Integrators who build welding cells for makers of air-brake reservoirs need a six-axis arc welding robot arm, floor-mounted on its own stand and sold from a catalogue. It has to weld the girth and long seams of a tank in one clamping, reaching between the clamps, for two shifts a day.

The torch cable must not snag on tank or clamps, and a fitter must be able to change it without taking the arm apart. Spatter and grinding dust are always present. Every joint must hold when power fails. If the control runs away, the turn about the upright axis must be arrested and the damage repaired on the spot.

The robot carries its wire spool and feed unit; their places are free. Controller and welding source stand in separate cabinets, and no lead from them may move with the arm.

The maker machines, fabricates, paints and assembles in-house. Regional suppliers offer moulding, stamping, forging, extrusion, every common casting process, gear cutting, rubber work, printing, electronics and catalogue drives.

| Need | Target or limit |
|---|---|
| Volume | 300 a year |
| Reach, upright axis to wrist centre | 1.4 m |
| Payload | 6 kg, centred up to 150 mm beyond the mounting face and 50 mm off its axis |
| Repeatability | ±0.1 mm |
| Speed | 150°/s on the three main axes, 180°/s on the wrist axes |
| Turn about the upright axis | at least 300° |
| Welding current | 200 A at 60% duty |
| Feed unit with gas valve | up to 10 kg |
| Wire | 1.2 mm, ISO 544 S300 spools up to 20 kg |
| Area on the floor | within 450 × 450 mm |
| Mass with stand and welding gear | at most 250 kg |
| Robot foot | M16 bolts on a 270 mm square, 200 mm above the floor |
| Torch mounting | 60 mm bolt circle |

The designer's answer:

## What the joints must carry

I allow 16 kg for the lower arm, 20 for the elbow, 10 for the feed gear, 11 for the forearm, 4 for the wrist and 6 for the tool. The masses beyond the elbow axis J3 have a moment of 14.7 kg m along the forearm and 7.4 across it, so 16.5 kg m in the worst pose. The shoulder axis J2 then carries (16 × 0.28 + 51 × 0.56 + 16.5) × 9.81 = 486 N m. This load sizes the arm.

The other cases are 3 g on tool and feed gear (180 and 300 N) and 2 g on a full spool (400 N). Hard braking puts about 2 kN m on the stand: J2's peak of 1,250 N m, 110 N m of overhang, and roughly 1 kN of side force at 0.6 m.

## Where cable, spool and last motor go

| Choice | Taken | Rejected, and why |
|---|---|---|
| Torch cable | through the bores of J4 and J6 | outside the forearm: 155° of roll at 91 mm radius takes up 246 mm, which must hang as slack among the clamps |
| Forearm | a tube, cut away on a slant to one beam on the right | a closed tube: the cable can't bow out when the wrist bends |
| J6 motor | on the wrist | in the forearm, with bevel gears across J5: saves J5 only 1.05 kg × 0.095 m × 9.81 = 1 N m, and adds play |
| Spool | on a post on the turret | on the elbow: 20 × 0.56 × 9.81 = 110 N m more, and J2 would need 596 N m |
| Supply leads | up a tube on the J1 axis | round the 149 mm radius drum: 340° of turn sweeps 0.88 m of cable |

Link lengths follow from the reach: 170 + 560 + √(170² + 650²) = 1,402 mm.

## Six drives against their loads

| Axis | Static load, N m | Drive rated / peak, N m | Drive |
|---|---|---|---|
| J1 | none | 397 / 1,190 | 1 kW, gears 80:25, hollow cycloidal unit 32.54:1 |
| J2 | 486 | 500 / 1,250 | 2 kW, cycloidal 121:1 |
| J3 | 162 | 240 / 612 | 750 W, cycloidal 126:1 |
| J4 | 27 | 45 / 265 | 400 W, belt 2:1, hollow strain-wave unit 51:1 |
| J5 | 26 | 31 / 70 | 100 W, belt 1.6:1, hollow strain-wave unit 101:1 |
| J6 | 3 | 9 / 30 | 100 W, strain-wave gearhead 50:1, gears 64:48 |

J2 is limited by its reducer; the motor could give 6.37 × 121 × 0.8 = 617 N m. J5 needs (4 × 0.13 + 6 × 0.36) × 9.81 = 26 N m.

The lower arm is a hollow beam about 128 deep and 60 wide. J2's peak stresses it to about 14 MPa at the hatch window (1,250 N m over 92,000 mm³). The J1 unit's own two bearings carry the whole arm.

## Play at the torch

The last gear pair has no reducer behind it to divide its play. I split the J6 pinion into two halves, and four springs spread them against both flanks of the gear.

The J1 pair keeps 0.16 mm of play, but ahead of the reducer: 0.16 / 80 / 32.54 × 1,402 = 0.09 mm in all at the wrist.

## A stop that bends and is renewed

J1's peak torque at the 123 mm radius of the stop pin gives 1,190 / 0.123 = 9.7 kN. The pin meets a tongue on a soft S355 bar, which bears this. A runaway brings ½ × 67 kg m² × 2.98² = 300 J, with the inertia estimated. The tongue in the model below yields at 15 to 22 kN and absorbs this in about 25°, but only with the drive off. In a runaway the drive pushes on with up to 9.7 kN, so before release the tongue must be made to yield at 25 to 32 kN, and stop pin, bar screws and their seat be worked out again for that force. Two screws free the bar from outside the base.

J2 and J3 run onto polyurethane blocks 1.5° past their travel.

## Materials and processes at 300 a year

| Pieces | Material | Process |
|---|---|---|
| Base, turret | grey iron | sand cast, milled |
| Lower arm, elbow housing, forearm and cover, wrist body, connector box | aluminium A356 | sand cast, milled |
| J1 and J6 gears | 42CrMo4 | turned, hobbed, hardened |
| Tool flange, stop pin | 42CrMo4 | turned, ground |
| Cable tube, bearing retainer, boot collar | C45 | turned |
| J6 gear cover, motor cover, torch mount, driven pulleys | 6061-T6 | milled or turned |
| Stand, reel post and arm, feeder bracket | S235 | laser cut, sawn or turned; bent or welded |
| Lids, hatch, floor, strap | DC01 or 5052-H32 | laser cut, some bent |
| Stop blocks; cable liners | TPU; acetal | milled; turned |
| Gasket, stop pads | NBR | die cut |
| Reel guard; forearm grommet | PC; PA12 | vacuum formed; powder printed |

Sand casting suits the volume and allows cores, which the cable and gear rooms need. It asks for 1.5° of draft and 3 mm of stock on most machined faces. Iron ends at the turret, so J2 doesn't lift it.

Servos with brakes and encoders, reducers, bearings, seals, belts, feed unit and torch are bought.

## Cables that twist

All outside leads end at sockets on the fixed base. The harness twists on the J1 axis by 170° / 0.35 m = 490°/m, as a loose bundle of fine-stranded cores, thin encoder cables and the gas hose. Six 10 mm² strands carry 200 × √0.6 = 155 A, or 2.6 A/mm². J4 and J6 together twist the torch cable by 360° / 0.9 m = 400°/m, against 560 allowed.

The wires to the J6 motor cross J5 as a separate cable with plugs at both ends, because it will wear. A cloth boot keeps spatter out of the J1 tube, and lip seals close the gear rooms.

## Order of assembly and service

The turret is built upside down round the J1 reducer, the base is screwed onto it, and both are turned upright. J1 and J2 drives, lower arm, a bench-built elbow, forearm and wrist follow. The J5 belt goes on before its pulley's outer flange, and comes off the same way. Feed unit and torch come next, then harness, covers and spool, and last the arm is craned onto its stand. Notches in both links of each joint take a gauge key at zero.

To change the torch cable, the fitter removes the torch and two cuff screws, then draws the 38 mm cuff back out of the 40 mm wrist bore, and the feeder plug, 44 mm across its nut, forward through the 54 mm liner.

## Check against the brief

| Target | Verdict |
|---|---|
| Reach 1.4 m | met: 1,402 mm |
| Payload 6 kg | to be tested: J2 has 3% in hand on estimated masses |
| Repeatability ±0.1 mm | to be tested: J1's gear play takes nearly half of it, and the reducers' own lost motion must still be added |
| Speeds | within the motors' top speeds: 171°/s on J1 to J3 against 150; 294, 206 and 520°/s on the wrist against 180; with full payload to be tested |
| Turn 300° | met: 340° |
| 200 A at 60% | to be tested for heating |
| Feed unit 10 kg | to be tested: included in J2's load |
| S300 spool, 20 kg | fit met: 50.2 mm hub for bores from 50.5 mm, 311 mm inside the guard for spools up to 305 mm; load to be tested |
| Floor area | met on the floor: 400 × 400 mm of the 450 × 450 allowed; connector box and arm overhang it |
| Mass 250 kg | to be weighed: 150 + 20 + 54 = 224 kg planned with a 7 kg reel; an arm 15 kg heavier and a 20 kg spool would together miss it, at 252 kg, and the castings would have to be lightened |
| Foot and torch faces | met: 270 mm square at 16 + 166 + 18 = 200 mm; 60 mm circle |
| Holding without power | to be tested: every axis motor has a brake, and J2's must hold 486 / 121 = 4.0 N m; J4 and J5 are held through their belts, whose strength is to be worked out |
| Runaway on J1 | not yet met: the tongue is too weak while the drive pushes; to be tested with the stronger one |
| Both seams in one clamping; two shifts in spatter and dust | to be tested; the life of reducers and twisted cables has to be calculated first |
| Cable free of snags | to be tested: it bows above the open beam |
| Cable change | to be tested: the plug's 44 mm nut must pass the 54 mm liner beside a 9 mm bundle of leads, with 1 mm to spare |
| No moving outside leads | met: all end at sockets on the fixed base |
| 300 a year | processes suit it; not costed |

These weak spots stay open:

- J2 has little reserve. The parts it lifts must be weighed, and a larger reducer fitted if they load it beyond 500 N m.
- The axis ranges can't all be used together. With the arm leaning back, the feeder can meet the J1 motor and the reel post, so the controller must bar such poses; their limits are not yet worked out.
- J4 to J6 have no end stops. Overrunning would tear their cables, so stops or safety-rated axis limits must be added.
- With J5 and J6 both at their ends the torch cable bends hard, and it is a wearing part. Its bend radius there must be checked against the cable maker's limit, and J5's travel cut if it is too tight.

design.py (build123d, millimetres) builds the pieces and their assembly, and ends with product, the parts list, where each made piece names the folder of its shop programs. Its other words: bodies: what moves as one, the first standing still; joins: how the copies of a body hold; joints: a tree, each at 0 in the pose drawn; couples: gears, screws, belts and cables; cables: drawn only; order: each copy with the way it comes from, and how far; show: about six seconds of the product at work; stands: false if it is held, hung or bolted down; mounted: what a wall, door or bench holds; yearly: how many are made in a year; spec: the ratings, loads, sizes and flows of such a product; drives: what moves each axis; tools: tool points with their payload; harnesses: wires and cables with their ends, holds and runs, cut to length. Part 1 of 5:

FILE: design.py
"""Six-axis arc welding robot with a hollow wrist: 1.4 m reach, 6 kg payload, on its stand.

Each link is drawn in its own frame: x forward, y to the robot's left, z up, the origin on its axis.
Round pieces are drawn along their own z. A piece's machined features are listed above its function.
"""

import math
from bisect import bisect
from collections import namedtuple
from functools import cache
from itertools import accumulate

from build123d import *


# ---------------------------------------------------------------- axes
STAND_HEIGHT = 200
SEAM = 155  # foot to the turret's underside
SHOULDER_HEIGHT = 415
SHOULDER_OFFSET = 170
LOWER_ARM = 560
ELBOW_OFFSET = 170
FOREARM = 650
WRIST = 210
POSE = {"J1": 23, "J2": 14, "J3": 34, "J4": 9, "J5": 55, "J6": 0}
TRAVEL = {"J1": (-170, 170), "J2": (-90, 155), "J3": (-150, 85), "J4": (-155, 155), "J5": (-105, 130), "J6": (-205, 205)}

BASE = Pos(0, 0, STAND_HEIGHT) * Rot(0, 0, 180)
TURRET = BASE * Rot(0, 0, POSE["J1"])
ARM = TURRET * Pos(SHOULDER_OFFSET, 0, SHOULDER_HEIGHT) * Rot(0, POSE["J2"], 0)
ELBOW = ARM * Pos(0, 0, LOWER_ARM) * Rot(0, POSE["J3"], 0)
ROLL = ELBOW * Pos(0, 0, ELBOW_OFFSET)  # on the J4 axis, fixed to the elbow
FORE = ROLL * Rot(POSE["J4"], 0, 0)
HAND = FORE * Pos(FOREARM, 0, 0) * Rot(0, POSE["J5"], 0)
TOOL = HAND * Rot(POSE["J6"], 0, 0)

# ---------------------------------------------------------------- shop standards
STOCK = 3  # on cast faces that are machined
SPOT = 1.6  # depth of a spot face
DRAFT = 1.5
SLOPE = math.tan(math.radians(DRAFT))
PLAY = 0.04  # off the diameter of a spigot
TIGHT = 0.03  # interference of a pressed pin or hub
LIGHT_PRESS = 0.015  # of a p6 pin close to a pilot's rim
SLIDING = 0.02  # on the bore in which a bearing's outer ring slides
END_NIP = 0.5  # a hub stands proud of its shaft's end, so that the end washer clamps it
POWDER_COAT = 0.08
LEAD = 0.5  # lead-in chamfer
EDGE_BREAK = 0.3  # off the cut edges that a hand meets: by a chamfer mill on the large pieces, by tumbling on the small ones
DRILL_POINT = 140
PITCH = {3: 0.5, 4: 0.7, 5: 0.8, 6: 1, 8: 1.25, 10: 1.5, 12: 1.75, 16: 2}
CLEAR = {3: 3.4, 4: 4.5, 5: 5.5, 6: 6.6, 8: 9, 10: 11, 16: 18}
CAP_HEAD = {3: (5.5, 2.5), 4: (7, 3), 5: (8.5, 4), 6: (10, 5), 8: (13, 6), 10: (16, 8), 12: (18, 10), 16: (24, 14)}  # ISO 4762: across, key
BUTTON_HEAD = {3: (5.7, 2), 4: (7.6, 2.5), 5: (9.5, 3), 6: (10.5, 4)}  # ISO 7380: across, key
WASHER = {4: (4.3, 9, 0.8), 5: (5.3, 10, 1), 8: (8.4, 16, 1.6), 10: (10.5, 20, 2), 16: (17, 30, 3)}  # ISO 7089: bore, outside, thickness
KEY = {8: (3, 1.2), 12: (4, 1.5), 14: (5, 2), 19: (6, 2.5), 22: (6, 2.5)}  # DIN 6885 by shaft: width, height above it
WAYS = {"+X": (1, 0, 0), "-X": (-1, 0, 0), "+Y": (0, 1, 0), "-Y": (0, -1, 0), "+Z": (0, 0, 1), "-Z": (0, 0, -1)}
ON_FLOOR = (Align.CENTER, Align.CENTER, Align.MIN)


# ---------------------------------------------------------------- places and patterns
def facing(way, x=0, y=0, z=0):
    """The plane through a point that looks that way."""
    return Plane((x, y, z), (0, 1, 0) if "X" in way else (1, 0, 0), WAYS[way])


def toward(way, x=0, y=0, z=0):
    """The place of a round piece whose z points that way."""
    return facing(way, x, y, z).location


def spots(way, level, points):
    """Planes at a level along an axis; points are (y, z) on an X face, (x, z) on a Y face and (x, y) on a Z face."""
    k = "XYZ".index(way[1])
    return [facing(way, *p[:k], level, *p[k:]) for p in points]


def polar(r, angle, centre=(0, 0)):
    return (centre[0] + r * math.cos(math.radians(angle)), centre[1] + r * math.sin(math.radians(angle)))


def bolt_circle(d, count, first=0, centre=(0, 0)):
    return [polar(d / 2, first + 360 * k / count, centre) for k in range(count)]


def four(width, height, centre=(0, 0)):
    return [(centre[0] + u * width / 2, centre[1] + v * height / 2) for u, v in ((1, 1), (-1, 1), (-1, -1), (1, -1))]


# ---------------------------------------------------------------- outlines: anticlockwise round circles (u, v, r); a negative r is a hollow corner
def oblong(width, height, r, centre=(0, 0)):
    return [(*p, r) for p in four(width - 2 * r, height - 2 * r, centre)]


def outline(corners, inset=0):
    """The face inside lines and arcs that run round the circles."""
    circles = [(Vector(u, v), r - inset) for u, v, r in corners]
    if len(circles) == 1:
        return Face(Wire.make_circle(circles[0][1], Plane(circles[0][0])))
    normals = []
    for (a, ra), (b, rb) in zip(circles, circles[1:] + circles[:1]):
        along, lean = (b - a).normalized(), (ra - rb) / (b - a).length
        normals.append(along * lean + Vector(along.Y, -along.X) * math.sqrt(1 - lean * lean))
    edges = []
    for k, (centre, r) in enumerate(circles):
        before, after, (following, rf) = normals[k - 1], normals[k], circles[(k + 1) % len(circles)]
        turn = math.degrees(math.atan2(before.cross(after).Z, before.dot(after))) % math.copysign(360, r)
        edges.append(Edge.make_three_point_arc(centre + before * r, centre + before.rotate(Axis.Z, turn / 2) * r, centre + after * r))
        edges.append(Edge.make_line(centre + after * r, following + after * rf))
    return Face(Wire(edges))


def layer(axis, level, corners, inset=0):
    """An outline laid across an axis at that level."""
    return {"X": Plane.YZ.offset(level), "Y": Plane.XZ.offset(-level), "Z": Plane.XY.offset(level)}[axis] * outline(corners, inset)


def prism(axis, start, end, corners, inset=0):
    return Solid.extrude(layer(axis, start, corners, inset), Vector(WAYS["+" + axis]) * (end - start))


def drafted(axis, parting, ends, corners, edge=0, inset=0):
    """A cast body: widest at the parting, leaning in by the draft toward each end, where its edge is rounded."""
    way = Vector(WAYS["+" + axis])
    with BuildPart() as body:
        for end in ends:
            face = layer(axis, parting, corners, inset)
            extrude(face if face.normal_at().dot(way) * (end - parting) > 0 else -face, abs(end - parting), taper=DRAFT)
        for end in ends if edge else ():
            fillet([e for e in body.edges() if abs((e @ 0.5).dot(way) - end) < 0.01], edge)
    return body.part


def ridged(axis, low, high, pull, reach=400):
    """A slab from low to high along an axis, whose two faces fall away by the draft on both sides of the parting."""
    way, up = Vector(WAYS["+" + axis]), Vector(WAYS["+" + pull])
    across, fall = way.cross(up) * 2 * reach, SLOPE * reach
    corners = [(low, 0), (low + fall, -reach), (high - fall, -reach), (high, 0), (high - fall, reach), (low + fall, reach)]
    return Solid.extrude(Face(Wire.make_polygon([way * a + up * b - across for a, b in corners])), across * 2)


def block(x0, x1, y0, y1, z0, z1, edge=0):
    box = Solid.make_box(x1 - x0, y1 - y0, z1 - z0, Plane((x0, y0, z0)))
    return box.fillet(edge, box.edges()) if edge else box


def rod(d, length, plane=Plane.XY):
    return Solid.make_cylinder(d / 2, length, plane)


# ---------------------------------------------------------------- turned shapes: steps are (diameter, z where it ends)
Turned = namedtuple("Turned", "start outside inside lead", defaults=((), LEAD))


def contour(shape, inside=False):
    """The (r, z) points of the outside or the bore, with a chamfer on each edge that stands out."""
    steps, side = (shape.inside, -1) if inside else (shape.outside, 1)
    if not steps:
        return [(0, shape.start), (0, shape.outside[-1][1])]
    points, start = [], shape.start
    for k, (d, end) in enumerate(steps):
        for z, way, other in ((start, 1, k - 1), (end, -1, k + 1)):
            stands_out = d and shape.lead and (not 0 <= other < len(steps) or side * (d - steps[other][0]) > 3 * shape.lead)
            points += [(d / 2 - side * shape.lead, z), (d / 2, z + way * shape.lead)][::way] if stands_out else [(d / 2, z)]
        start = end
    return points


def half_section(shape):
    return Face(Wire.make_polygon([(r, 0, z) for r, z in contour(shape) + contour(shape, True)[::-1]]))


def ring(bore, outside, start, end, lead=0):
    return Solid.revolve(half_section(Turned(start, [(outside, end)], [(bore, end)], lead)), 360, Axis.Z)


# ---------------------------------------------------------------- machined features: each is open toward "way" and starts at "level" along that axis
Facing = namedtuple("Facing", "name way level corners hole stock", defaults=(0, STOCK + 1))
Pocket = namedtuple("Pocket", "name way level corners depth stock", defaults=(0,))
Seat = namedtuple("Seat", "name way level points d depth cored fit stock", defaults=(0, False, 0))
Drilled = namedtuple("Drilled", "name way level points d depth")
Reamed = namedtuple("Reamed", "name way level points d depth")
Tapped = namedtuple("Tapped", "name way level points d depth pitch", defaults=(None,))
CENTRE = [(0, 0)]


def pilot(hole):
    """Diameter and full depth of the drill for a hole."""
    if isinstance(hole, Tapped):
        pitch = hole.pitch or PITCH[hole.d]
        return round(hole.d - pitch + 0.001, 1), hole.depth + 2 * pitch
    return (hole.d - 0.2, hole.depth + 1) if isinstance(hole, Reamed) else (hole.d, hole.depth)


def hollows(feature):
    """The solids that a feature takes away."""
    sign = 1 if "+" in feature.way else -1
    if isinstance(feature, (Facing, Pocket)):
        floor = feature.level - sign * getattr(feature, "depth", 0)
        return [prism(feature.way[1], floor, feature.level + sign * feature.stock, feature.corners)]
    r = feature.d / 2
    if isinstance(feature, Seat):
        mouth = [(r + LEAD, 0), (r, -LEAD)] if feature.fit else [(r, feature.stock)]
        points = [(0, mouth[0][1]), *mouth, (r, -feature.depth), (0, -feature.depth)]
    else:
        drill, depth = pilot(feature)
        beyond = [] if isinstance(feature, Drilled) else [(drill / 2, -feature.depth), (drill / 2, -depth)]
        points = [(0, 0), (r, 0), (r, -feature.depth), *beyond, (0, -depth - drill / 2 / math.tan(math.radians(DRILL_POINT / 2)))]
    tool = Solid.revolve(Face(Wire.make_polygon([(u, 0, z) for u, z in points])), 360, Axis.Z)
    return [tool.moved(plane.location) for plane in spots(feature.way, feature.level, feature.points)]


def machine(*features):
    """Cuts the features, one after the other, from the part that is being built."""
    for feature in features:
        add(hollows(feature), mode=Mode.SUBTRACT, clean=False)


def zero_notch(way, level, centre, angle, inner, outer, width=8, depth=7):
    """Each joint has a notch in both its links, cut with their seats. A gauge key enters the pair only at the axis's zero."""
    return Pocket("zero notch", way, level, [(*polar(r, angle, centre), width / 2) for r in (inner, outer)], depth, STOCK)


def keyway(shaft):
    """DIN 6885 hub keyway: its width, and how far it reaches from the axis."""
    width, height = KEY[shaft]
    return width, shaft / 2 + height + 0.3


def cut_keyway(shaft, start, end):
    width, reach = keyway(shaft)
    add(block(0, reach, -width / 2, width / 2, start, end), mode=Mode.SUBTRACT)


# ---------------------------------------------------------------- teeth
Gear = namedtuple("Gear", "module teeth start end")
BACKLASH = 0.08
PRESSURE_ANGLE = math.radians(20)
BELT_TOOTH = {5: (0.57, 3.3, 2.1, 1.7), 3: (0.38, 2.1, 1.25, 1.2)}  # HTD by pitch: cord above the pulley, groove width, groove depth, back


def tip_diameter(gear):
    return gear.module * (gear.teeth + 2)


def cut_teeth(gear):
    """Cuts the gaps of an involute spur gear; a tooth lies on +x."""
    pitch_r = gear.module * gear.teeth / 2
    base_r, root_r, out_r = pitch_r * math.cos(PRESSURE_ANGLE), pitch_r - 1.25 * gear.module, pitch_r + 1.15 * gear.module

    def flank(r, side):
        roll = math.acos(min(base_r / r, 1))
        half = (math.pi * gear.module / 2 + BACKLASH) / (2 * pitch_r) + math.tan(roll) - roll - math.tan(PRESSURE_ANGLE) + PRESSURE_ANGLE
        return Vector(*polar(r, 180 / gear.teeth + side * math.degrees(half)), gear.start)

    foot_r = max(base_r, root_r)
    edges = [Edge.make_line(flank(r, -1), flank(r, 1)) for r in (root_r, out_r)]
    for side in (-1, 1):
        edges.append(Edge.make_three_point_arc(flank(foot_r, side), flank((foot_r + out_r) / 2, side), flank(out_r, side)))
        if foot_r > root_r:
            edges.append(Edge.make_line(flank(root_r, side), flank(foot_r, side)))
    gap = Solid.extrude(Face(Wire(edges)), (0, 0, gear.end - gear.start))
    add([gap.rotate(Axis.Z, 360 * k / gear.teeth) for k in range(gear.teeth)], mode=Mode.SUBTRACT)


def pulley_diameter(pitch, teeth):
    return round(pitch * teeth / math.pi - 2 * BELT_TOOTH[pitch][0], 2)


def groove_holes(pitch, teeth, top, length):
    """The drilled holes that are a pulley's grooves once its rim is turned."""
    _, width, depth, _ = BELT_TOOTH[pitch]
    return Drilled("grooves", "+Z", top, bolt_circle(pulley_diameter(pitch, teeth) - 2 * depth + width, teeth), width, length)


def cut_grooves(pitch, teeth, start, end):
    """Cuts the round grooves of an HTD pulley."""
    _, width, depth, _ = BELT_TOOTH[pitch]
    bottom = pulley_diameter(pitch, teeth) / 2 - depth + width / 2
    groove = prism("Z", start, end, [(bottom, 0, width / 2), (bottom + depth, 0, width / 2)])
    add([groove.rotate(Axis.Z, 360 * k / teeth) for k in range(teeth)], mode=Mode.SUBTRACT)


# ---------------------------------------------------------------- sheet: openings are outlines; bends are (x of the bend line, angle) with a radius of one thickness
Sheet = namedtuple("Sheet", "thickness corners openings bends", defaults=((), ()))
BEND_K = 0.38


def round_holes(d, points):
    return [[(*p, d / 2)] for p in points]


def slots(d, length, points):
    return [[(u - length / 2, v, d / 2), (u + length / 2, v, d / 2)] for u, v in points]


def bend_allowance(thickness, angle=90):
    return math.radians(abs(angle)) * thickness * (1 + BEND_K)


def blank(sheet):
    """The piece in the flat."""
    with BuildSketch() as flat:
        add(outline(sheet.corners))
        for opening in sheet.openings:
            add(outline(opening), mode=Mode.SUBTRACT)
    return flat.sketch.face()


def fold(sheet):
    """Adds the flats and the bends of a sheet, from -x onward, to the part that is being built."""
    flat, t, place, start, far = blank(sheet), sheet.thickness, Location(), -1000, 1000
    for line, angle in (*sheet.bends, (far, 0)):
        zone = bend_allowance(t, angle)
        end = line - zone / 2
        leg = Solid.extrude(flat, (0, 0, t)) & block(start, end, -far, far, -1, t + 1)
        add(leg.moved(place))
        if angle:
            hinge = Vector(end, 0, 2 * t if angle > 0 else -t)
            add(Solid.revolve(leg.faces().sort_by(Axis.X)[-1], abs(angle), Axis(hinge, (0, -angle, 0))).moved(place))
            place = place * Pos(hinge) * Rot(0, -angle, 0) * Pos(-hinge) * Pos(-zone, 0, 0)
        start = end + zone


def sheet_piece(sheet, *features):
    with BuildPart() as piece:
        if sheet.bends:
            fold(sheet)
        else:
            extrude(blank(sheet), sheet.thickness, dir=(0, 0, 1))
        machine(*features)
    return piece.part


def turned_piece(shape, *features):
    with BuildPart() as piece:
        revolve(half_section(shape), Axis.Z)
        machine(*features)
    return piece.part


# ---------------------------------------------------------------- end stops of J2 and J3: a polyurethane block round a cast lug of the lower arm meets a cast face of the other link
OVERRUN = 1.5  # degrees from the end of the travel to the stop
STOP_FLANK, STOP_CUSHION = 54, 14  # half the angle at the block's tip; its thickness between lug and face


def stop_kite(r, back, flank, tail):
    """The outline of block or lug, its flanks set back from a tip at the origin."""
    tip = (0, (back + r) / math.sin(math.radians(STOP_FLANK)))
    return [(*tip, r), (*polar(flank, 90 - STOP_FLANK, tip), r), (0, tail, r), (*polar(flank, 90 + STOP_FLANK, tip), r)]


def stop_tip(hub_r):
    """From the joint's axis to the block's tip; the draft takes 1 off the hub."""
    return (hub_r - 1) / math.sin(math.radians(STOP_FLANK))


def stop_face(centre, hub_r, end, side, reach, r):
    """The corner that ends a face tangent to the hub. The block's flank lies flat on it just past the direction end; side is 1 if it comes anticlockwise."""
    ahead = end + side * (OVERRUN + STOP_FLANK)
    return (*polar(reach, ahead, polar(hub_r - r, ahead - side * 90, centre)), r)


# ---------------------------------------------------------------- flowing bodies
def cross_section(x, y0, y1, z0, z1, crown, full0, full1):
    """The outline across X: y0 to y1 wide at z = 0, z0 to z1 high at y = crown. full0, full1 on the two sides: 2 an ellipse, 5 nearly square."""
    edges, count = [], 16
    for high in (z1, z0):
        fine = []
        for k in range(401):
            turn = k * math.pi / 400
            side, full = (y1, full1) if k < 200 else (y0, full0)
            rise = math.sin(turn) ** (2 / full) if 0 < k < 400 else 0
            half = side - crown - math.copysign(SLOPE * high * rise, side - crown)
            fine.append(Vector(x, crown + half * abs(math.cos(turn)) ** (2 / full), high * rise))
        run = [0, *accumulate((b - a).length for a, b in zip(fine, fine[1:]))]
        marks = [(bisect(run, s := run[-1] * k / count) - 1, s) for k in range(1, count)]
        points = [fine[0], *(fine[i] + (fine[i + 1] - fine[i]) * ((s - run[i]) / (run[i + 1] - run[i])) for i, s in marks), fine[-1]]
        ways = [Vector(0, -SLOPE * abs(high), way * high).normalized() * (run[-1] / count) for way in (1, -1)]
        edges.append(Edge.make_spline(points, ways, parameters=list(range(count + 1)), scale=False))
    return Wire(edges)


def flowing(rows, count=36):
    """A smooth solid through rows of cross_section's sizes, lofted at even steps on curves that never overshoot them."""
    steps = [math.hypot(b[0] - a[0], max(abs(v - u) for u, v in zip(a[1:5], b[1:5]))) for a, b in zip(rows, rows[1:])]
    rates = [[(v - u) / h for u, v in zip(a, b)] for a, b, h in zip(rows, rows[1:], steps)]
    slopes = [rates[0], *([2 * p * q / (p + q) if p * q > 0 else 0 for p, q in zip(a, b)] for a, b in zip(rates, rates[1:])), rates[-1]]
    sections = []
    for i in range(count):
        s, k = i * sum(steps) / (count - 1), 0
        while k < len(steps) - 1 and s > steps[k]:
            s, k = s - steps[k], k + 1
        t, h = s / steps[k], steps[k]
        weights = ((1 + 2 * t) * (1 - t) ** 2, t * t * (3 - 2 * t), t * (1 - t) ** 2 * h, t * t * (t - 1) * h)
        sections.append(cross_section(*(sum(w * v for w, v in zip(weights, sizes)) for sizes in zip(rows[k], rows[k + 1], slopes[k], slopes[k + 1]))))
    return Solid.make_loft(sections)


# ================================================================ standard parts
def socket_key(across, top, depth):
    with BuildSketch(Plane.XY.offset(top)) as hexagon:
        RegularPolygon(across / 2, 6, major_radius=False)
    extrude(hexagon.sketch, -depth, mode=Mode.SUBTRACT)


@cache
def make_screw(standard, d, length):
    head, key = (CAP_HEAD if standard == "ISO4762" else BUTTON_HEAD)[d]
    height, point = d if standard == "ISO4762" else 0.55 * d, min(0.12 * d, 0.6)
    with BuildPart() as screw:
        with BuildSketch(Plane.XZ):
            with BuildLine():
                Polyline((0, height), (0, -length), (d / 2 - point, -length), (d / 2, point - length), (d / 2, 0), (head / 2, 0))
                if standard == "ISO4762":
                    Polyline((head / 2, 0), (head / 2, 0.9 * d), (head / 2 - 0.1 * d, d), (0, d))
                else:
                    Line((head / 2, 0), (head / 2, 0.15 * height))
                    RadiusArc((head / 2, 0.15 * height), (0.42 * d, height), -0.6 * head)
                    Line((0.42 * d, height), (0, height))
            make_face()
        revolve(axis=Axis.Z)
        socket_key(key, height, 0.55 * height)
    return screw.part


@cache
def make_ring(bore, outside, width, lead=0):
    """A washer, a spacer, a buffer or a bearing."""
    return turned_piece(Turned(0, [(outside, width)], [(bore, width)], lead))


def make_dowel(d, length):
    return turned_piece(Turned(0, [(d, length)], lead=0.4))


def make_diamond_pin(d, length, play=0, tight=TIGHT):
    """Its lower half is pressed in. Its head is relieved along x, toward the round dowel or spigot that centres the other piece."""
    with BuildPart() as pin:
        revolve(half_section(Turned(0, [(d + tight, length / 2), (d - play, length)], lead=0.4)), Axis.Z)
        with BuildSketch(Plane.XY.offset(length / 2)):
            Circle(d)
            Polygon((0.4 * d, 0), (0, 0.75 * d), (-0.4 * d, 0), (0, -0.75 * d), align=None, mode=Mode.SUBTRACT)
        extrude(amount=length / 2, mode=Mode.SUBTRACT)
    return pin.part


def make_lip_seal(shaft, outside, width):
    r, rim = shaft / 2, outside / 2
    with BuildPart() as seal:
        with BuildSketch(Plane.XZ):
            Polygon((r + 1, 0), (rim, 0), (rim, width), (rim - 1.2, width), (rim - 1.2, 1.2), (r + 2.2, 1.2), (r + 1.6, width - 0.6), (r, width - 0.6), (r, width - 1.6), align=None)
        revolve(axis=Axis.Z)
    return seal.part


CORD = 2  # of the O-rings, squeezed by a fifth
GROOVE_DEPTH, GROOVE_WIDTH = 1.6, 2.7


def o_ring_bore(spigot):
    return spigot - 3.5


def make_o_ring(bore):
    with BuildPart() as seal:
        Torus((bore + CORD) / 2, CORD / 2)
    return seal.part


def cut_o_ring_groove(spigot, z):
    add(ring(spigot - 2 * GROOVE_DEPTH, spigot + 0.5, z - GROOVE_WIDTH / 2, z + GROOVE_WIDTH / 2), mode=Mode.SUBTRACT)


PLUG_LENGTH = 8


@cache
def make_grease_plug():
    """DIN 908, M10 x 1."""
    with BuildPart() as plug:
        revolve(half_section(Turned(-PLUG_LENGTH, [(10, 0), (14, 3)])), Axis.Z)
        socket_key(5, 3, 5)
    return plug.part


def grease_port(name, way, level, point, depth, stock=STOCK):
    """Spot face, way and M10 x 1 thread for a DIN 908 plug."""
    return [Seat(name + " face", way, level, [point], 18, 0, stock=stock), Drilled(name + " way", way, level, [point], 9, depth), Tapped(name, way, level, [point], 10, 11, 1)]


Clamp = namedtuple("Clamp", "bore length half pitch")  # DIN 3015 shells, 30 wide
CLAMP_WIDTH = 30
TRUNK_CLAMP, ARM_CLAMP = Clamp(22, 50, 18, 33), Clamp(20, 50, 18, 33)


@cache
def make_clamp_shell(clamp):
    """Half a cable clamp: the cable runs along y through the origin."""
    with BuildPart() as shell:
        extrude(outline(oblong(clamp.length, CLAMP_WIDTH, 4)), clamp.half, dir=(0, 0, 1))
        Cylinder(clamp.bore / 2, CLAMP_WIDTH, rotation=(90, 0, 0), mode=Mode.SUBTRACT)
        machine(Drilled("screws", "+Z", clamp.half, bolt_circle(clamp.pitch, 2), 6.4, clamp.half))
    return shell.part


# ================================================================ servos: the flange's face on z = 0, the shaft toward +z, sockets on the +y side
Servo = namedtuple("Servo", "watts torque top_rpm frame body length cap flange pilot pilot_height circle screw shaft shaft_length end_screw grams")
SERVO_130 = Servo(1000, 4.77, 3000, 130, 145, 202, 104, 12, 110, 6, 145, 8, 22, 55, 6, 8400)  # rated at 2000 rpm, the others at 3000
SHOULDER_SERVO = SERVO_130._replace(watts=2000, torque=6.37, top_rpm=5000, grams=9000)
SERVO_80 = Servo(750, 2.39, 5000, 80, 125, 160, 78, 8, 70, 3, 90, 6, 19, 35, 6, 3200)
SERVO_60 = Servo(400, 1.27, 6000, 60, 96, 122, 58, 7, 50, 3, 70, 5, 14, 30, 5, 1650)
SERVO_40 = Servo(100, 0.32, 6000, 40, 72, 91, 39, 5, 30, 2.5, 46, 4, 8, 25, 3, 640)
SOCKET_WAYS = {"J1": "-Z", "J2": "+Z", "J3": "-X", "J4": "+X"}
SOCKET_SHIFT, RIB_SHIFT = 20, 30  # the two round sockets of the large servo, and the two ribs on each of its sides, stand this far from the middle


def servo_holes(servo, centre=(0, 0)):
    return bolt_circle(servo.circle, 4, 45, centre)


def servo_rooms(servo):
    """Bore, and from and to along z, of the rooms for rotor, brake and encoder."""
    wall, brake = servo.flange, 0.24 * servo.body
    return ((0.5 * servo.frame, brake + wall - servo.body, -1.5 * wall), (0.66 * servo.frame, -servo.body, brake - servo.body),
            (0.6 * servo.cap, 3 - servo.length, -servo.body - wall))


def servo_sockets(servo, way):
    """The mouths of the power and the encoder socket, whose plugs come out that way."""
    out, power_z, encoder_z = Vector(WAYS[way]), 0.16 * servo.frame - servo.body, -servo.body - 0.4 * (servo.length - servo.body)
    if servo.frame == SERVO_130.frame:
        return [Vector(SOCKET_SHIFT, servo.frame / 2 + 22, power_z - 8) + out * 22, Vector(-SOCKET_SHIFT, servo.frame / 2 + 14, -servo.body - 12) + out * 16]
    return [Vector(0, servo.frame / 2 + 11, power_z) + out * 17, Vector(0, servo.frame / 2 + 7, encoder_z) + out * 14.5]


@cache
def make_servo(servo, way=None):
    """Case with stator, end shields, screwed encoder cap and sealed round sockets; the large one is ribbed."""
    notch = CAP_HEAD[servo.screw][0] / 2 + 0.6
    with BuildPart() as case:
        with BuildSketch():
            RectangleRounded(servo.frame, servo.frame, 0.07 * servo.frame)
        extrude(amount=-servo.body)
        for angle in (45, 135, 225, 315):
            add(prism("Z", -servo.body, -servo.flange, [(*polar(servo.circle / 2, angle), notch), (*polar(servo.circle / 2 + 20, angle), notch + 14)]), mode=Mode.SUBTRACT)
        for z in (-2 * servo.flange, -0.72 * servo.body):  # seams of the end shields
            with BuildSketch(Plane.XY.offset(z)):
                Rectangle(servo.frame + 2, servo.frame + 2)
                Rectangle(servo.frame - 2, servo.frame - 2, mode=Mode.SUBTRACT)
            extrude(amount=-servo.flange / 6, mode=Mode.SUBTRACT)
        add(rod(servo.cap, servo.length - servo.body, Plane.XY.offset(-servo.length)))
        fillet(case.edges().group_by(Axis.Z)[0], 0.08 * servo.cap)
        for place in spots("-Z", 2 - servo.length, bolt_circle(0.75 * servo.cap, 4, 45)) if way else ():
            add(rod(6.5, 3, place), mode=Mode.SUBTRACT)
            add(place * make_screw("ISO7380", 3, 6))
        if servo.frame == SERVO_130.frame:
            rib = block(servo.frame / 2 - 2, servo.frame / 2 + 2, -2, 2, -0.7 * servo.body, -2.4 * servo.flange, 1)
            add([Rot(0, 0, angle) * Pos(0, side * RIB_SHIFT) * rib for angle in range(0, 360, 90) for side in (1, -1)])
            revolve(half_section(Turned(-servo.length - 3, [(0.4 * servo.cap, 2 - servo.length)], lead=1)), Axis.Z)  # boss over the encoder's hub
        revolve(half_section(Turned(-1, [(servo.pilot - PLAY, servo.pilot_height)])), Axis.Z)
        for mouth, d in zip(servo_sockets(servo, way), (28, 18) if servo.frame == SERVO_130.frame else (18, 13)) if way else ():
            elbow = mouth - Vector(WAYS[way]) * (d / 2 + 8)
            add(block(elbow.X - d / 2, elbow.X + d / 2, 0.3 * servo.frame, elbow.Y + d / 2, elbow.Z - d / 2, elbow.Z + d / 2, d / 7))
            add(rod(d - 5.5, d / 2 + 8, facing(way, *elbow)))
        if not way:
            add(block(-6, 6, 0.45 * servo.frame, servo.frame / 2 + 4, -16, -8))  # grommet of the leads
        for bore, start, end in servo_rooms(servo):
            add(rod(bore, end - start, Plane.XY.offset(start)), mode=Mode.SUBTRACT)
        add(rod(servo.shaft + 0.05, servo.length, Plane.XY.offset(10 - servo.length)), mode=Mode.SUBTRACT)
        with Locations(*servo_holes(servo)):
            Cylinder(CLEAR[servo.screw] / 2, 2 * servo.flange, mode=Mode.SUBTRACT)
    return case.part


def shaft_thread(servo):
    return Tapped("shaft end", "+Z", servo.shaft_length, CENTRE, servo.end_screw, 3 * servo.end_screw)


@cache
def make_rotor(servo):
    """Shaft with its magnets and its key."""
    bore, start, end = servo_rooms(servo)[0]
    width, height = KEY[servo.shaft]
    shoulder = [(servo.shaft, servo.pilot_height + 0.1), (servo.shaft + 4, servo.pilot_height + 1)]
    with BuildPart() as rotor:
        revolve(half_section(Turned(8 - servo.length, [(servo.shaft, start + 0.1), (bore - 1, end - 0.1), *shoulder, (servo.shaft, servo.shaft_length)], lead=0.3)), Axis.Z)
        add(block(0, servo.shaft / 2 + height, -width / 2, width / 2, 0.42 * servo.shaft_length, servo.shaft_length - 2))
        machine(shaft_thread(servo))
    return rotor.part


@cache
def make_brake(servo):
    """Spring-applied brake: magnet, armature and plate."""
    bore, start, end = servo_rooms(servo)[1]
    third = (end - start) / 3
    return turned_piece(Turned(start, [(0.94 * bore, start + third / 2), (0.8 * bore, start + third), (bore, end)], [(servo.shaft + 1, end)]))


@cache
def make_encoder(servo):
    """Multi-turn absolute encoder: its board behind its body."""
    bore, start, end = servo_rooms(servo)[2]
    return turned_piece(Turned(start + 1, [(bore - 2, start + 2.6), (0.7 * bore, start + 6), (bore, end)], [(0, start + 4), (servo.shaft + 0.5, end)], 0))


# ================================================================ reducers: the case's flange bears on z = 0, the output looks toward +z; their teeth are left out
Reducer = namedtuple("Reducer", "spigot back flange thick front circle count screw carrier face out_circle out_count out_screw bore")
RV_50C = Reducer(186, -14, 222, 26, 44, 204, 8, 10, 160, 52, 125, 9, 10, 68)
CYCLO_165 = Reducer(142, -22, 165, 20, 28, 154, 16, 6, 124, 42, 86, 9, 10, 30)
RV_25N = Reducer(113, -20, 133, 18, 26, 123, 16, 5, 94, 40, 68, 9, 8, 25)
WAVE_45 = Reducer(164, -20, 190, 18, 30, 178, 12, 6, 146, 46, 76, 12, 6, 0)
WAVE_17 = Reducer(64, -14, 80, 8, 10, 73, 8, 3, 56, 18, 44, 6, 4, 0)
CYCLOIDAL = (RV_50C, CYCLO_165, RV_25N)
WAVE_SHAFT = {WAVE_45: (60, 80, -32, 20), WAVE_17: (19, 30, -18, 8)}  # hollow input: bore, outside, from, to
CASE_SEAL = -5  # O-ring behind the flange
FACE_SEAL = {RV_50C: 95, CYCLO_165: 51, RV_25N: 41}  # bore of the O-ring in the output face, inside its screws
OUTPUT_DOWEL = {RV_50C: (-62.5, 0), CYCLO_165: (-43, 0), RV_25N: (-34, 0), WAVE_45: (-55, 0), WAVE_17: (0, 22)}  # a diamond pin clocks the link that the output's rim centres
BEARING_6813 = (65, 85, 10)
SLEEVE_BEARING = 30  # where the lower 6813 lies in the J1 carrier


def case_holes(unit, centre=(0, 0)):
    return bolt_circle(unit.circle, unit.count, 180 / unit.count, centre)


def output_holes(unit, centre=(0, 0)):
    return bolt_circle(unit.out_circle, unit.out_count, 0, centre)


def output_threads(unit):
    return Tapped("output", "+Z", unit.face, output_holes(unit), unit.out_screw, 2 * unit.out_screw)


def output_dowel(unit, way, level, centre=(0, 0)):
    """The dowel's hole in the output, or in the link that it turns."""
    u, v = OUTPUT_DOWEL[unit]
    return Reamed("output dowel", way, level, [(centre[0] + u, centre[1] + (v if way == "+Z" else -v))], *((4, 6.5) if unit is WAVE_17 else (6, 8.5)))


def main_bearings(unit):
    """Bore, outside and width of the output bearings, and where each starts: two angular-contact rings or one crossed-roller ring."""
    width = round(unit.carrier / 12)
    size = (unit.carrier - width, unit.carrier + width, width)
    return size, [unit.back + 3, unit.front - width - 3] if unit in CYCLOIDAL else [(unit.thick - width) / 2]


def cut_bearing_rooms(unit):
    (bore, outside, width), starts = main_bearings(unit)
    add([ring(bore, outside, z, z + width) for z in starts], mode=Mode.SUBTRACT)


def make_main_bearing(unit):
    bore, outside, width = main_bearings(unit)[0]
    return turned_piece(Turned(0.03, [(outside, width - 0.03)], [(bore + 0.06, width - 0.03)]))


def make_reducer_case(unit):
    with BuildPart() as case:
        revolve(half_section(Turned(unit.back, [(unit.spigot - PLAY, 0), (unit.flange, unit.thick), (unit.spigot, unit.front)], [(unit.carrier + 1, unit.front)])), Axis.Z)
        if unit in CYCLOIDAL:
            cut_o_ring_groove(unit.spigot, CASE_SEAL)
        else:
            add(ring(WAVE_SHAFT[unit][1] + 0.06, unit.carrier + 2, unit.back, unit.back + 4))
        cut_bearing_rooms(unit)
        machine(Drilled("case screws", "+Z", unit.thick, case_holes(unit), CLEAR[unit.screw], unit.thick))
    return case.part


def make_reducer_output(unit):
    """The carrier with its cranks and discs, or the circular spline with its flange."""
    if unit is RV_50C:
        start, bore = unit.back, [(BEARING_6813[1] + SLIDING, SLEEVE_BEARING + BEARING_6813[2]), (78, unit.face)]
    elif unit in CYCLOIDAL:
        start, bore = unit.back + 1, [(unit.bore + 14, -8), (unit.bore, unit.face)]
    else:
        hollow, shaft, _, end = WAVE_SHAFT[unit]
        start, bore = unit.back + 5, [(1.4 * shaft + 1, 0.1), (shaft + 0.06, end + 1), (hollow, unit.face)]
    with BuildPart() as output:
        revolve(half_section(Turned(start, [(unit.carrier - PLAY, unit.face)], bore)), Axis.Z)
        if unit in CYCLOIDAL:
            middle = FACE_SEAL[unit] + CORD
            add(ring(middle - GROOVE_WIDTH, middle + GROOVE_WIDTH, unit.face - GROOVE_DEPTH, unit.face), mode=Mode.SUBTRACT)
        cut_bearing_rooms(unit)
        machine(output_threads(unit), output_dowel(unit, "+Z", unit.face))
    return output.part


def wave_threads(unit):
    hollow, shaft, start, _ = WAVE_SHAFT[unit]
    size, count = (4, 6) if unit is WAVE_45 else (3, 4)
    return Tapped("pulley", "-Z", start, bolt_circle((hollow + shaft) / 2, count), size, 2.5 * size)


def make_wave_generator(unit):
    hollow, shaft, start, end = WAVE_SHAFT[unit]
    return turned_piece(Turned(start, [(shaft - PLAY, unit.back + 4.1), (1.4 * shaft, 0), (shaft - PLAY, end)], [(hollow, end)], 0.3), wave_threads(unit))


InputGear = namedtuple("InputGear", "servo hub start end")  # drawn from the servo's face
J2_INPUT, J3_INPUT = InputGear(SHOULDER_SERVO, 40, 16, 112), InputGear(SERVO_80, 32, 6, 83)


def make_input_gear(gear, unit):
    """The reducer's input gear: it seats on the shaft's end and is drawn on by a screw through its stem."""
    servo = gear.servo
    outside = [(gear.hub, servo.shaft_length + 8), (unit.bore - 10, gear.end - 12), (unit.bore - 2, gear.end)]
    with BuildPart() as piece:
        revolve(half_section(Turned(gear.start, outside, [(servo.shaft + 0.02, servo.shaft_length), (CLEAR[servo.end_screw], gear.end)])), Axis.Z)
        cut_keyway(servo.shaft, gear.start, servo.shaft_length)
    return piece.part


def make_belt(pitch, large, small, distance, width):
    """A toothed belt round a pulley at the origin and a smaller one on +x; its teeth are left out."""
    wheels = [(0, 0, pulley_diameter(pitch, large) / 2 + 0.02), (distance, 0, pulley_diameter(pitch, small) / 2 + 0.02)]
    with BuildPart() as belt:
        with BuildSketch():
            add(outline(wheels, -BELT_TOOTH[pitch][3]))
            add(outline(wheels), mode=Mode.SUBTRACT)
        extrude(amount=width / 2, both=True)
    return belt.part


MotorPulley = namedtuple("MotorPulley", "pitch teeth shaft hub start first last screw")  # drawn from the servo's face; teeth from first to last


def pulley_thread(pulley):
    return Tapped("set screw", "+Y", pulley.hub / 2, [(0, (pulley.start + pulley.first - 1) / 2)], pulley.screw, (pulley.hub - pulley.shaft) / 2 + 1)


def make_motor_pulley(pulley):
    d = pulley_diameter(pulley.pitch, pulley.teeth)
    with BuildPart() as piece:
        add(ring(pulley.shaft + 0.02, d, pulley.first, pulley.last))
        cut_grooves(pulley.pitch, pulley.teeth, pulley.first, pulley.last)
        add([ring(pulley.shaft + 0.02, d + 5, z, z + 1) for z in (pulley.first - 1, pulley.last)])
        add(ring(pulley.shaft + 0.02, pulley.hub, pulley.start, pulley.first))
        cut_keyway(pulley.shaft, pulley.start, pulley.last + 1)
        machine(pulley_thread(pulley))
    return piece.part


def make_set_screw(d, length):
    with BuildPart() as screw:
        add(rod(d, length, Plane.XY.offset(-length)))
        chamfer(screw.edges().group_by(Axis.Z)[0], 0.12 * d)
        socket_key(d / 2, 0, 0.39 * length)
    return screw.part


# ================================================================ stand
FOOT_HOLES = four(270, 270)
FOOT_DOWELS = [(135, 95), (-135, -95)]
ANCHOR_HOLES = four(350, 350)
BASE_CLAMP_X = -160
BASE_CLAMP_SCREWS = bolt_circle(TRUNK_CLAMP.pitch, 2, 90, (BASE_CLAMP_X, 0))
VENT_D = 20
STAND_OUTLINE, STAND_VENT = oblong(400, 400, 12), round_holes(VENT_D, CENTRE)
STAND_PLATE = Sheet(16, STAND_OUTLINE, round_holes(CLEAR[16], ANCHOR_HOLES) + STAND_VENT)
PLATE_CLAMPS = Drilled("clamp holes", "+Z", STAND_PLATE.thickness, four(120, 120), CLEAR[6], STAND_PLATE.thickness + 1)  # for the fixture, inside the column
STAND_TOP, STAND_FACE = Sheet(20, STAND_OUTLINE, STAND_VENT), 18
STAND_FACE_R = 240  # takes in the base's whole foot; only the plate's corners stay as rolled
STAND_CLAMPS = Drilled("clamp holes", "+Z", STAND_TOP.thickness, four(370, 370), CLEAR[6], STAND_TOP.thickness + 1)  # for the fixture's tie rods
STAND_TOP_CUTS = [Facing("mounting face", "+Z", STAND_FACE, [(0, 0, STAND_FACE_R)], stock=STAND_TOP.thickness - STAND_FACE),
                  Reamed("foot dowels", "+Z", STAND_FACE, FOOT_DOWELS, 12, 13), Tapped("foot bolts", "+Z", STAND_FACE, FOOT_HOLES, 16, 23)]
COLUMN_D, COLUMN_WALL, COLUMN_HEIGHT = 219, 8, STAND_HEIGHT - STAND_PLATE.thickness - STAND_FACE
GUSSET_FOOT, GUSSET_HEAD, GUSSET_CLIP = 112, 58, 16  # toward the anchors and the foot bolts; the inner corners clear the column's welds
STAND_GUSSET = Sheet(10, [(GUSSET_CLIP, 2, 2), (GUSSET_FOOT - 2, 2, 2), (GUSSET_FOOT - 2, GUSSET_CLIP, 2), (GUSSET_HEAD - 2, COLUMN_HEIGHT - 2, 2),
                          (GUSSET_CLIP, COLUMN_HEIGHT - 2, 2), (2, COLUMN_HEIGHT - GUSSET_CLIP, 2), (2, GUSSET_CLIP, 2)])


def make_stand_plate():
    return sheet_piece(STAND_PLATE, PLATE_CLAMPS)


def make_stand_top():
    """Face, dowel holes and threads are cut after welding, the first two in one set-up, and masked for the coat."""
    return sheet_piece(STAND_TOP, STAND_CLAMPS, *STAND_TOP_CUTS)


def make_stand_gusset():
    return sheet_piece(STAND_GUSSET)


def make_stand_column():
    return make_ring(COLUMN_D - 2 * COLUMN_WALL, COLUMN_D, COLUMN_HEIGHT)


# ================================================================ base
FOOT, FOOT_THICK = 316, 20
DRUM_R, DRUM_BORE_R, DRUM_TOP = 149, 136, SEAM - 5.5
DECK_UNDER, DECK_TOP = 83, 97
J1_OUTPUT = SEAM - RV_50C.face
J1_BOSS_R, J1_BOSS_TOP = 92, J1_OUTPUT + 6
DUCT_END, DUCT_WIDTH, DUCT_HEIGHT = -218, 108, 86
DUCT_INSIDE, DUCT_CEILING = 76, 72
GUSSET_ANGLES = [corner + side * 23 for corner in (45, 135, 225, 315) for side in (-1, 1)]
GUSSET_HEIGHT, GUSSET_REACH = 105, 165
TUBE_D, TUBE_BORE = 55, 47
BASE_CLAMP_SEAT = DUCT_CEILING - 3
BOX_SCREWS = four(94, 44, (0, 48))
BASE_EARTH = (0, 79)
TUBE_SCREWS = bolt_circle(70, 4, 45)
BASE_BOND = (BASE_CLAMP_X - 25, 27)  # earth wire to the lower arm
FLOOR_SEAT, FLOOR_R, FLOOR_HALF = 8, 150, 51  # the floor plate lies sunk in the foot
FLOOR_SCREWS = bolt_circle(2 * FLOOR_R - 11, 4, 45) + bolt_circle(2 * FLOOR_HALF - 11, 2, 90, (DUCT_END + 14, 0))
J1_DRAIN, DRAIN_FACE, DRAIN_WELL = (-10, 93), -154, -35  # from under the reducer, between two carrier screws, to the drum's right side
FLOOR_DRAIN = (DUCT_END + 10, 0)  # beyond the stand's edge, and below the sill of the box's window
STOP_SEAT, STOP_BAR_Z, STOP_BAR_THICK, STOP_NOTCH = -153, 128, 20, 48  # the J1 stop bar is screwed to a thick pad on the drum's right side
STOP_BAR_SCREWS = bolt_circle(94, 2, 0, (0, STOP_BAR_Z + STOP_BAR_THICK / 2))
BASE_CUTS = [
    Facing("foot", "-Z", 0, [(140, 140, 24), (-140, 140, 24), (-205, 40, 24), (-205, -40, 24), (-140, -140, 24), (140, -140, 24)], 2 * DRUM_BORE_R - 10),
    Seat("deck underside", "-Z", DECK_UNDER, CENTRE, 160, 0, cored=46, stock=STOCK + 1),
    Seat("tube lead-in", "-Z", DECK_UNDER, CENTRE, TUBE_D + 0.4, 2, cored=46, fit=True),
    Pocket("clamp seat", "-Z", BASE_CLAMP_SEAT, oblong(68, 72, 11, (BASE_CLAMP_X - 8, 0)), 0, STOCK - 0.5),
    Tapped("tube screws", "-Z", DECK_UNDER, TUBE_SCREWS, 5, 10),
    Tapped("clamp screws", "-Z", BASE_CLAMP_SEAT, BASE_CLAMP_SCREWS, 6, 11),
    Tapped("bond screw", "-Z", BASE_CLAMP_SEAT, [BASE_BOND], 4, 10),
    Seat("floor seat", "-Z", 0, CENTRE, 2 * FLOOR_R + 1, FLOOR_SEAT, cored=2 * DRUM_BORE_R - 4),
    Pocket("floor seat", "-Z", 0, oblong(110, 2 * FLOOR_HALF + 1, 11, (DUCT_END + 40, 0)), FLOOR_SEAT),
    Tapped("floor screws", "-Z", FLOOR_SEAT, FLOOR_SCREWS, 4, 8),
    Facing("rim", "+Z", DRUM_TOP, [(0, 0, DRUM_R + 22)], 220),
    Seat("boss", "+Z", J1_BOSS_TOP, CENTRE, 2 * J1_BOSS_R + 8, 0, cored=140, stock=STOCK + 1),
    Seat("carrier seat", "+Z", J1_BOSS_TOP, CENTRE, RV_50C.carrier, J1_BOSS_TOP - J1_OUTPUT, cored=46, fit=True),
    Seat("tube bore", "+Z", J1_OUTPUT, CENTRE, TUBE_D, J1_OUTPUT - DECK_UNDER + 1, cored=46, fit=True),
    Drilled("carrier screws", "+Z", J1_OUTPUT, output_holes(RV_50C), CLEAR[10], J1_OUTPUT - DECK_UNDER + 1),
    output_dowel(RV_50C, "+Z", J1_OUTPUT),
    Drilled("drain well", "+Z", J1_OUTPUT, [(J1_DRAIN[0], DRAIN_WELL)], 8, J1_OUTPUT - J1_DRAIN[1] + 3),
    zero_notch("+Z", DRUM_TOP, (0, 0), 0, DRUM_BORE_R - 2, DRUM_R),
    Seat("bolt faces", "+Z", FOOT_THICK, FOOT_HOLES, 32, SPOT, stock=1),
    Drilled("foot bolts", "+Z", FOOT_THICK - SPOT, FOOT_HOLES, CLEAR[16], FOOT_THICK),
    Reamed("foot dowels", "-Z", 0, FOOT_DOWELS, 12, 13),
    Facing("duct end", "-X", DUCT_END, oblong(DUCT_WIDTH + 10, DUCT_HEIGHT + 10, 2, (0, DUCT_HEIGHT / 2)), stock=STOCK + 3),
    Tapped("box screws", "-X", DUCT_END, BOX_SCREWS + [BASE_EARTH], 6, 14),
    Pocket("stop seat", "-Y", STOP_SEAT, oblong(152, 40, 11, (0, STOP_BAR_Z + 17)), 0, STOCK + 1),
    Pocket("stop notch", "-Y", STOP_SEAT, oblong(STOP_NOTCH, 40, 11, (0, STOP_BAR_Z + 15)), 22, STOCK + 1),  # its round corners spare the iron a sharp root
    Tapped("stop bar screws", "-Y", STOP_SEAT, STOP_BAR_SCREWS, 10, 32),
    *grease_port("J1 drain", "-Y", DRAIN_FACE, J1_DRAIN, DRAIN_WELL - DRAIN_FACE - 2),
]


@cache
def base_body():
    """The base as moulded, parted under its foot."""
    with BuildPart() as body:
        add(drafted("Z", -STOCK, [FOOT_THICK], oblong(FOOT, FOOT, 24), 3))
        add(drafted("Z", -STOCK, [DRUM_TOP + STOCK], [(0, 0, DRUM_R)]))
        add(drafted("Z", -STOCK, [DUCT_HEIGHT], oblong(110, DUCT_WIDTH + 4, 4, (DUCT_END + 50, 0)), 1.5))
        with BuildSketch(Plane.XY.offset(FOOT_THICK - 5)) as root:
            with Locations((GUSSET_REACH - 14, 0)):
                RectangleRounded(28, 14, 4)
        with BuildSketch(Plane.XY.offset(GUSSET_HEIGHT)) as tip:
            with Locations((DRUM_R - 7.5, 0)):
                RectangleRounded(8, 8, 3)
        gusset = loft(mode=Mode.PRIVATE)
        add([gusset.rotate(Axis.Z, angle) for angle in GUSSET_ANGLES if min(abs(angle - 180), abs(angle - 270)) > 30])
        add(drafted("Z", -STOCK, [DRUM_TOP + 2], oblong(134, 40, 4, (0, STOP_SEAT + 14))))
        add(drafted("Z", DRUM_TOP + STOCK, [DECK_TOP], [(0, 0, DRUM_BORE_R)], 5), mode=Mode.SUBTRACT)
        add(drafted("Z", DECK_TOP, [J1_BOSS_TOP + STOCK], [(0, 0, J1_BOSS_R)]))
        add(drafted("Z", J1_BOSS_TOP + STOCK, [J1_OUTPUT + STOCK], [(0, 0, RV_50C.carrier / 2 - STOCK)], 2), mode=Mode.SUBTRACT)
        add(drafted("Z", DECK_TOP - 1, [J1_OUTPUT + 1], oblong(22, 56, 4, (J1_DRAIN[0], -112)), 2))  # rib over the drain
    return body.part


@cache
def base_core():
    """Cable room under the deck, duct and centre hole, with their prints."""
    with BuildPart() as core:
        add(drafted("Z", -STOCK, [DECK_UNDER + 1, -30], [(0, 0, DRUM_BORE_R + 2)], 6))
        add(drafted("Z", -STOCK, [DUCT_CEILING, -30], oblong(150, DUCT_INSIDE + 4, 8, (DUCT_END + 40, 0)), 3))
        add(drafted("Z", DECK_UNDER + 2, [DECK_UNDER - STOCK], [(0, 0, 77)], 1.5), mode=Mode.SUBTRACT)
        add(drafted("Z", DUCT_CEILING + 1, [BASE_CLAMP_SEAT - 2], oblong(52, 68, 8, (BASE_CLAMP_X - 8, 0))), mode=Mode.SUBTRACT)
        add(drafted("Z", DECK_UNDER - 10, [J1_BOSS_TOP + 25], [(0, 0, TUBE_D / 2 - 2.5)]))
    return core.part


def make_base():
    with BuildPart() as base:
        add(base_body())
        add(base_core(), mode=Mode.SUBTRACT)
        machine(*BASE_CUTS)
    return base.part


BASE_FLOOR = Sheet(2, [(0, 0, FLOOR_R), (-142.5, FLOOR_HALF + 1.5, -1.5), (DUCT_END + 3.3, FLOOR_HALF - 3, 3), (DUCT_END + 3.3, 3 - FLOOR_HALF, 3), (-142.5, -FLOOR_HALF - 1.5, -1.5)],
                   round_holes(CLEAR[4], FLOOR_SCREWS) + round_holes(5, [FLOOR_DRAIN]))


def make_base_floor():
    """Shuts cable room and duct from below. It and the connector box are bedded in sealant."""
    return sheet_piece(BASE_FLOOR)

# The turret's pin meets a pad on the bar's tongue at 171 degrees. The tongue bears the drive's peak of 9.7 kN; in a runaway it yields at 15 to 22 kN
# and takes the arm's 300 J by bending about 25 degrees. Its root is in view, and the bar is drawn out through the notch and renewed from outside
TONGUE_TIP, TONGUE_ROOT, STOP_BAR_BACK = (0, -118, 5), (19, -160, -10), -192
STOP_BAR_SIDE = [(60, STOP_BAR_BACK + 4, 4), (62, STOP_SEAT - 2, 2), (32, STOP_SEAT - 2, 2), TONGUE_ROOT]
STOP_BAR = Sheet(STOP_BAR_THICK, [*STOP_BAR_SIDE, TONGUE_TIP, *((-x, y, r) for x, y, r in STOP_BAR_SIDE[::-1])])
STOP_BAR_CUTS = [Drilled("screws", "-Y", STOP_BAR_BACK, [(x, z - STOP_BAR_Z) for x, z in STOP_BAR_SCREWS], CLEAR[10], STOP_SEAT - STOP_BAR_BACK + 1)]
STOP_PAD = Sheet(3, oblong(18, 18, 2))


def make_stop_bar():
    return sheet_piece(STOP_BAR, *STOP_BAR_CUTS)


def make_stop_pad():
    """Cushions a touch at teaching speed."""
    return sheet_piece(STOP_PAD)


def tongue_flank(side):
    """The place of a pad, next to the tongue's tip."""
    tip, root = Vector(*TONGUE_TIP[:2], STOP_BAR_THICK / 2), Vector(side * TONGUE_ROOT[0], TONGUE_ROOT[1], STOP_BAR_THICK / 2)
    flank = (root - tip).normalized().rotate(Axis.Z, -side * math.degrees(math.asin((TONGUE_TIP[2] - TONGUE_ROOT[2]) / (root - tip).length)))
    out = flank.rotate(Axis.Z, side * 90)
    return Plane(tip + out * TONGUE_TIP[2] + flank * 9, flank, out).location


CABLE_TUBE = Turned(-5, [(80, 0), (TUBE_D - PLAY, 8), (TUBE_D - 2 * GROOVE_DEPTH, 8 + GROOVE_WIDTH), (TUBE_D - PLAY, 151)], [(TUBE_BORE, 151)], 1.2)
CABLE_TUBE_CUTS = [Drilled("screws", "-Z", CABLE_TUBE.start, TUBE_SCREWS, CLEAR[5], 6)]


def make_cable_tube():
    return turned_piece(CABLE_TUBE, *CABLE_TUBE_CUTS)


# ---------------------------------------------------------------- connector box, in the base's frame
BOX_WIDTH, BOX_HEIGHT, BOX_DEPTH, BOX_WALL = 120, 244, 62, 6
BOX_MIDDLE, BOX_WINDOW = (0, 2 + BOX_HEIGHT / 2), (0, 42)
BOX_FLOOR, BOX_RIM = DUCT_END - BOX_WALL, DUCT_END - BOX_DEPTH
LID_SCREWS = four(BOX_WIDTH - 18, BOX_HEIGHT - 18, BOX_MIDDLE) + bolt_circle(BOX_WIDTH - 18, 2, 0, BOX_MIDDLE)
BOARD_WIDTH, BOARD_HEIGHT, BOARD_THICK, BOARD_MIDDLE, BOARD_SEAT = 100, 56, 1.6, 178, BOX_FLOOR - 7
BOARD_HOLES = four(88, 20, (0, 12))
BOARD_SCREWS = [(u, BOARD_MIDDLE + v) for u, v in BOARD_HOLES]
BATTERY_Z, BATTERY_SIZE = 224, (52, 18, 18)
STRAP_SCREWS = bolt_circle(72, 2, 0, (0, BATTERY_Z))
BOX_CUTS = [
    Facing("back", "+X", DUCT_END, oblong(BOX_WIDTH + 4, BOX_HEIGHT + 4, 8, BOX_MIDDLE)),
    Pocket("cable window", "+X", DUCT_END, oblong(72, 56, 12, BOX_WINDOW), BOX_WALL + 3),
    Drilled("box screws", "+X", DUCT_END, BOX_SCREWS + [BASE_EARTH], CLEAR[6], BOX_WALL + 3),
    Facing("rim", "-X", BOX_RIM, oblong(BOX_WIDTH + 4, BOX_HEIGHT + 4, 8, BOX_MIDDLE)),
    Seat("screw faces", "-X", BOX_FLOOR, BOX_SCREWS, 12, SPOT, stock=1),
    Pocket("earth face", "-X", BOX_FLOOR, oblong(20, 40, 8.5, (0, BASE_EARTH[1] + 11)), SPOT, 1),
    Seat("board posts", "-X", BOARD_SEAT, BOARD_SCREWS, 12, 0, stock=STOCK),
    Pocket("battery seat", "-X", BOARD_SEAT, oblong(90, BATTERY_SIZE[1] + 0.4, 8.5, (0, BATTERY_Z)), 0, 9),
    Tapped("lid screws", "-X", BOX_RIM, LID_SCREWS, 4, 11),
    Tapped("board and strap screws", "-X", BOARD_SEAT, BOARD_SCREWS + STRAP_SCREWS, 4, 8.5),
]


@cache
def box_body():
    return drafted("X", BOX_RIM - STOCK, [DUCT_END + STOCK], oblong(BOX_WIDTH, BOX_HEIGHT, 9, BOX_MIDDLE), 5)


@cache
def box_core():
    with BuildPart() as core:
        add(drafted("X", BOX_RIM - STOCK, [BOX_FLOOR, BOX_RIM - 30], oblong(BOX_WIDTH - 10, BOX_HEIGHT - 10, 5, BOX_MIDDLE), 2))
        for y, z in LID_SCREWS:
            add(prism("X", BOX_RIM - STOCK, DUCT_END, oblong(20, 11 if z == BOX_MIDDLE[1] else 20, 5, (y * 1.09, z + (z - BOX_MIDDLE[1]) * 0.04))), mode=Mode.SUBTRACT)
        for y, z in BOARD_SCREWS:
            add(drafted("X", BOX_FLOOR + 1, [BOARD_SEAT - 2], [(y, z, 4.7)]), mode=Mode.SUBTRACT)
        add(drafted("X", BOX_FLOOR + 1, [BOARD_SEAT - 2], oblong(84, 12, 5.5, (0, BATTERY_Z))), mode=Mode.SUBTRACT)
        add(drafted("X", BOX_FLOOR + 1, [BOARD_SEAT - 8], oblong(32, 28, 3, (0, BATTERY_Z))), mode=Mode.SUBTRACT)
    return core.part


def make_connector_box():
    with BuildPart() as box:
        add(box_body())
        add(box_core(), mode=Mode.SUBTRACT)
        machine(*BOX_CUTS)
    return box.part


# ================================================================ turret
SHOULDER = (SHOULDER_OFFSET, SHOULDER_HEIGHT)
RIM_R, RIM_TOP = 166, 181
HUMP_R, HUMP_TOP = 148, 229
GEAR_ROOM_R, GEAR_ROOM_FLOOR, GEAR_ROOM_CEILING = 136, 179, 219
PAD_TOP = 232  # under the J1 servo and the reel post
J1_GEAR, J1_PINION = Gear(2, 80, 0, 16), Gear(2, 25, 36, SERVO_130.shaft_length + END_NIP)
J1_MOTOR_ANGLE = 171
J1_MOTOR = polar(J1_GEAR.module * (J1_GEAR.teeth + J1_PINION.teeth) / 2, J1_MOTOR_ANGLE)
J1_GEAR_Z, J1_BEARING_Z = 179, 205
TUBE_SEAL, PINION_SEAL, J2_SEAL = (TUBE_D, 68, 8), (55, 68, 8), (40, 58, 8)
PINION_SEAL_Z = 213
CHEEK, CHEEK_WALL, LEFT_CHEEK, CHEEK_TOP = -56, 11, 72, 342  # the right cheek is the face beside the lower arm
SHOULDER_R = 95
J2_SEAT, J2_MOTOR_FACE = -46, 32
UPRIGHT = [(-20, 200, 8), stop_face(SHOULDER, SHOULDER_R, 90 - TRAVEL["J2"][1], -1, 222, 8), (*SHOULDER, SHOULDER_R),
           stop_face(SHOULDER, SHOULDER_R, 90 - TRAVEL["J2"][0], 1, 146, -10), (-20, 336, 8)]
BUTTRESS = [(-16, 204, 12), (118, 184, 12), (186, 322, 18), (-16, 333, 12)]
UPRIGHT_ROOM = [(-24, 240, 8), (122, 240, 8), (158, 308, 8), (96, 345, -30), (56, 385, 8), (-24, 385, 8)]
TRUNK_WINDOW = (42, 298, 31)
LEDGE_X, LEDGE_END, LEDGE_TOP = 68, -186, 274
LEDGE_CLAMP_Y = -164
POST = (-45, 114)
POST_SCREWS = four(72, 26, POST)
BRIDGE_SCREWS = [(-13, LEFT_CHEEK - 6), (13, LEFT_CHEEK - 6)]
# The stop pin stays elastic, at 480 MPa, when the stop bar yields
STOP_PIN_D, STOP_PIN_SEAT, STOP_PIN_OUT = 20, 35, SEAM - STOP_BAR_Z
WAVE_GAP = 1.5  # over the upper sleeve bearing, for its wave washer
J1_SHOULDER = J1_BEARING_Z + BEARING_6813[2] + WAVE_GAP
COLLAR_D, COLLAR_FLANGE = 62, 1.5  # of the boot's collar round the cable tube's mouth
COLLAR_SEAT = J1_SHOULDER + 1 + TUBE_SEAL[2] + COLLAR_FLANGE
ANGLE_CLAMP_HEIGHT = 108  # of the clamp that holds the harness on the J1 axis, above the cheek
RIM_HOLES = [polar(157, angle) for angle in (215, 260, 335)]  # for the fixture's screws
J1_STOP, J1_FILL, J1_VENT, J2_FILL = (0, 123), (-88, -80), (5, -118), (SHOULDER_OFFSET, -18)
J2_FILL_PAD = SHOULDER_HEIGHT + SHOULDER_R + 7  # top of the raised pad under the plug
TURRET_CUTS = [
    Facing("underside", "-Z", SEAM, [(0, 0, RIM_R + 26)], 170, STOCK + 5),
    Seat("J1 case seat", "-Z", SEAM, CENTRE, RV_50C.spigot, GEAR_ROOM_FLOOR - SEAM + 1, cored=178, fit=True),
    Seat("sleeve bearing seat", "-Z", J1_BEARING_Z, CENTRE, BEARING_6813[1] + SLIDING, J1_SHOULDER - J1_BEARING_Z, cored=50, fit=True),
    Seat("bearing relief", "-Z", J1_SHOULDER, CENTRE, 78, 1, cored=50),
    Seat("tube seal seat", "-Z", J1_SHOULDER + 1, CENTRE, TUBE_SEAL[1], TUBE_SEAL[2] + COLLAR_FLANGE, cored=50, fit=True),
    Seat("collar seat", "-Z", COLLAR_SEAT, CENTRE, COLLAR_D, 12, cored=50, fit=True),
    Tapped("J1 case screws", "-Z", SEAM, bolt_circle(RV_50C.circle, RV_50C.count, J1_MOTOR_ANGLE + 180 / RV_50C.count), 10, 16.5),
    Reamed("stop pin", "-Z", SEAM, [J1_STOP], STOP_PIN_D, STOP_PIN_SEAT),
    zero_notch("-Z", SEAM, (0, 0), 0, DRUM_BORE_R - 2, RIM_R + 2),
    Drilled("rim holes", "-Z", SEAM, RIM_HOLES, CLEAR[6], 30),
    Pocket("servo pad", "+Z", PAD_TOP, oblong(152, 152, 11, (J1_MOTOR[0] - 5, J1_MOTOR[1])), 0, STOCK + 3),
    Pocket("post pad", "+Z", PAD_TOP, oblong(112, 68, 11, (POST[0], POST[1] + 7)), 0, STOCK + 3),
    Pocket("ledge", "+Z", LEDGE_TOP, oblong(76, 52, 11, (LEDGE_X, LEDGE_CLAMP_Y - 6)), 0, STOCK + 3),
    Pocket("cheek top", "+Z", CHEEK_TOP, oblong(68, 44, 11, (-6, LEFT_CHEEK - 6)), 0, STOCK + 3),
    Seat("J1 servo pilot", "+Z", PAD_TOP, [J1_MOTOR], SERVO_130.pilot, 7, cored=50, fit=True),
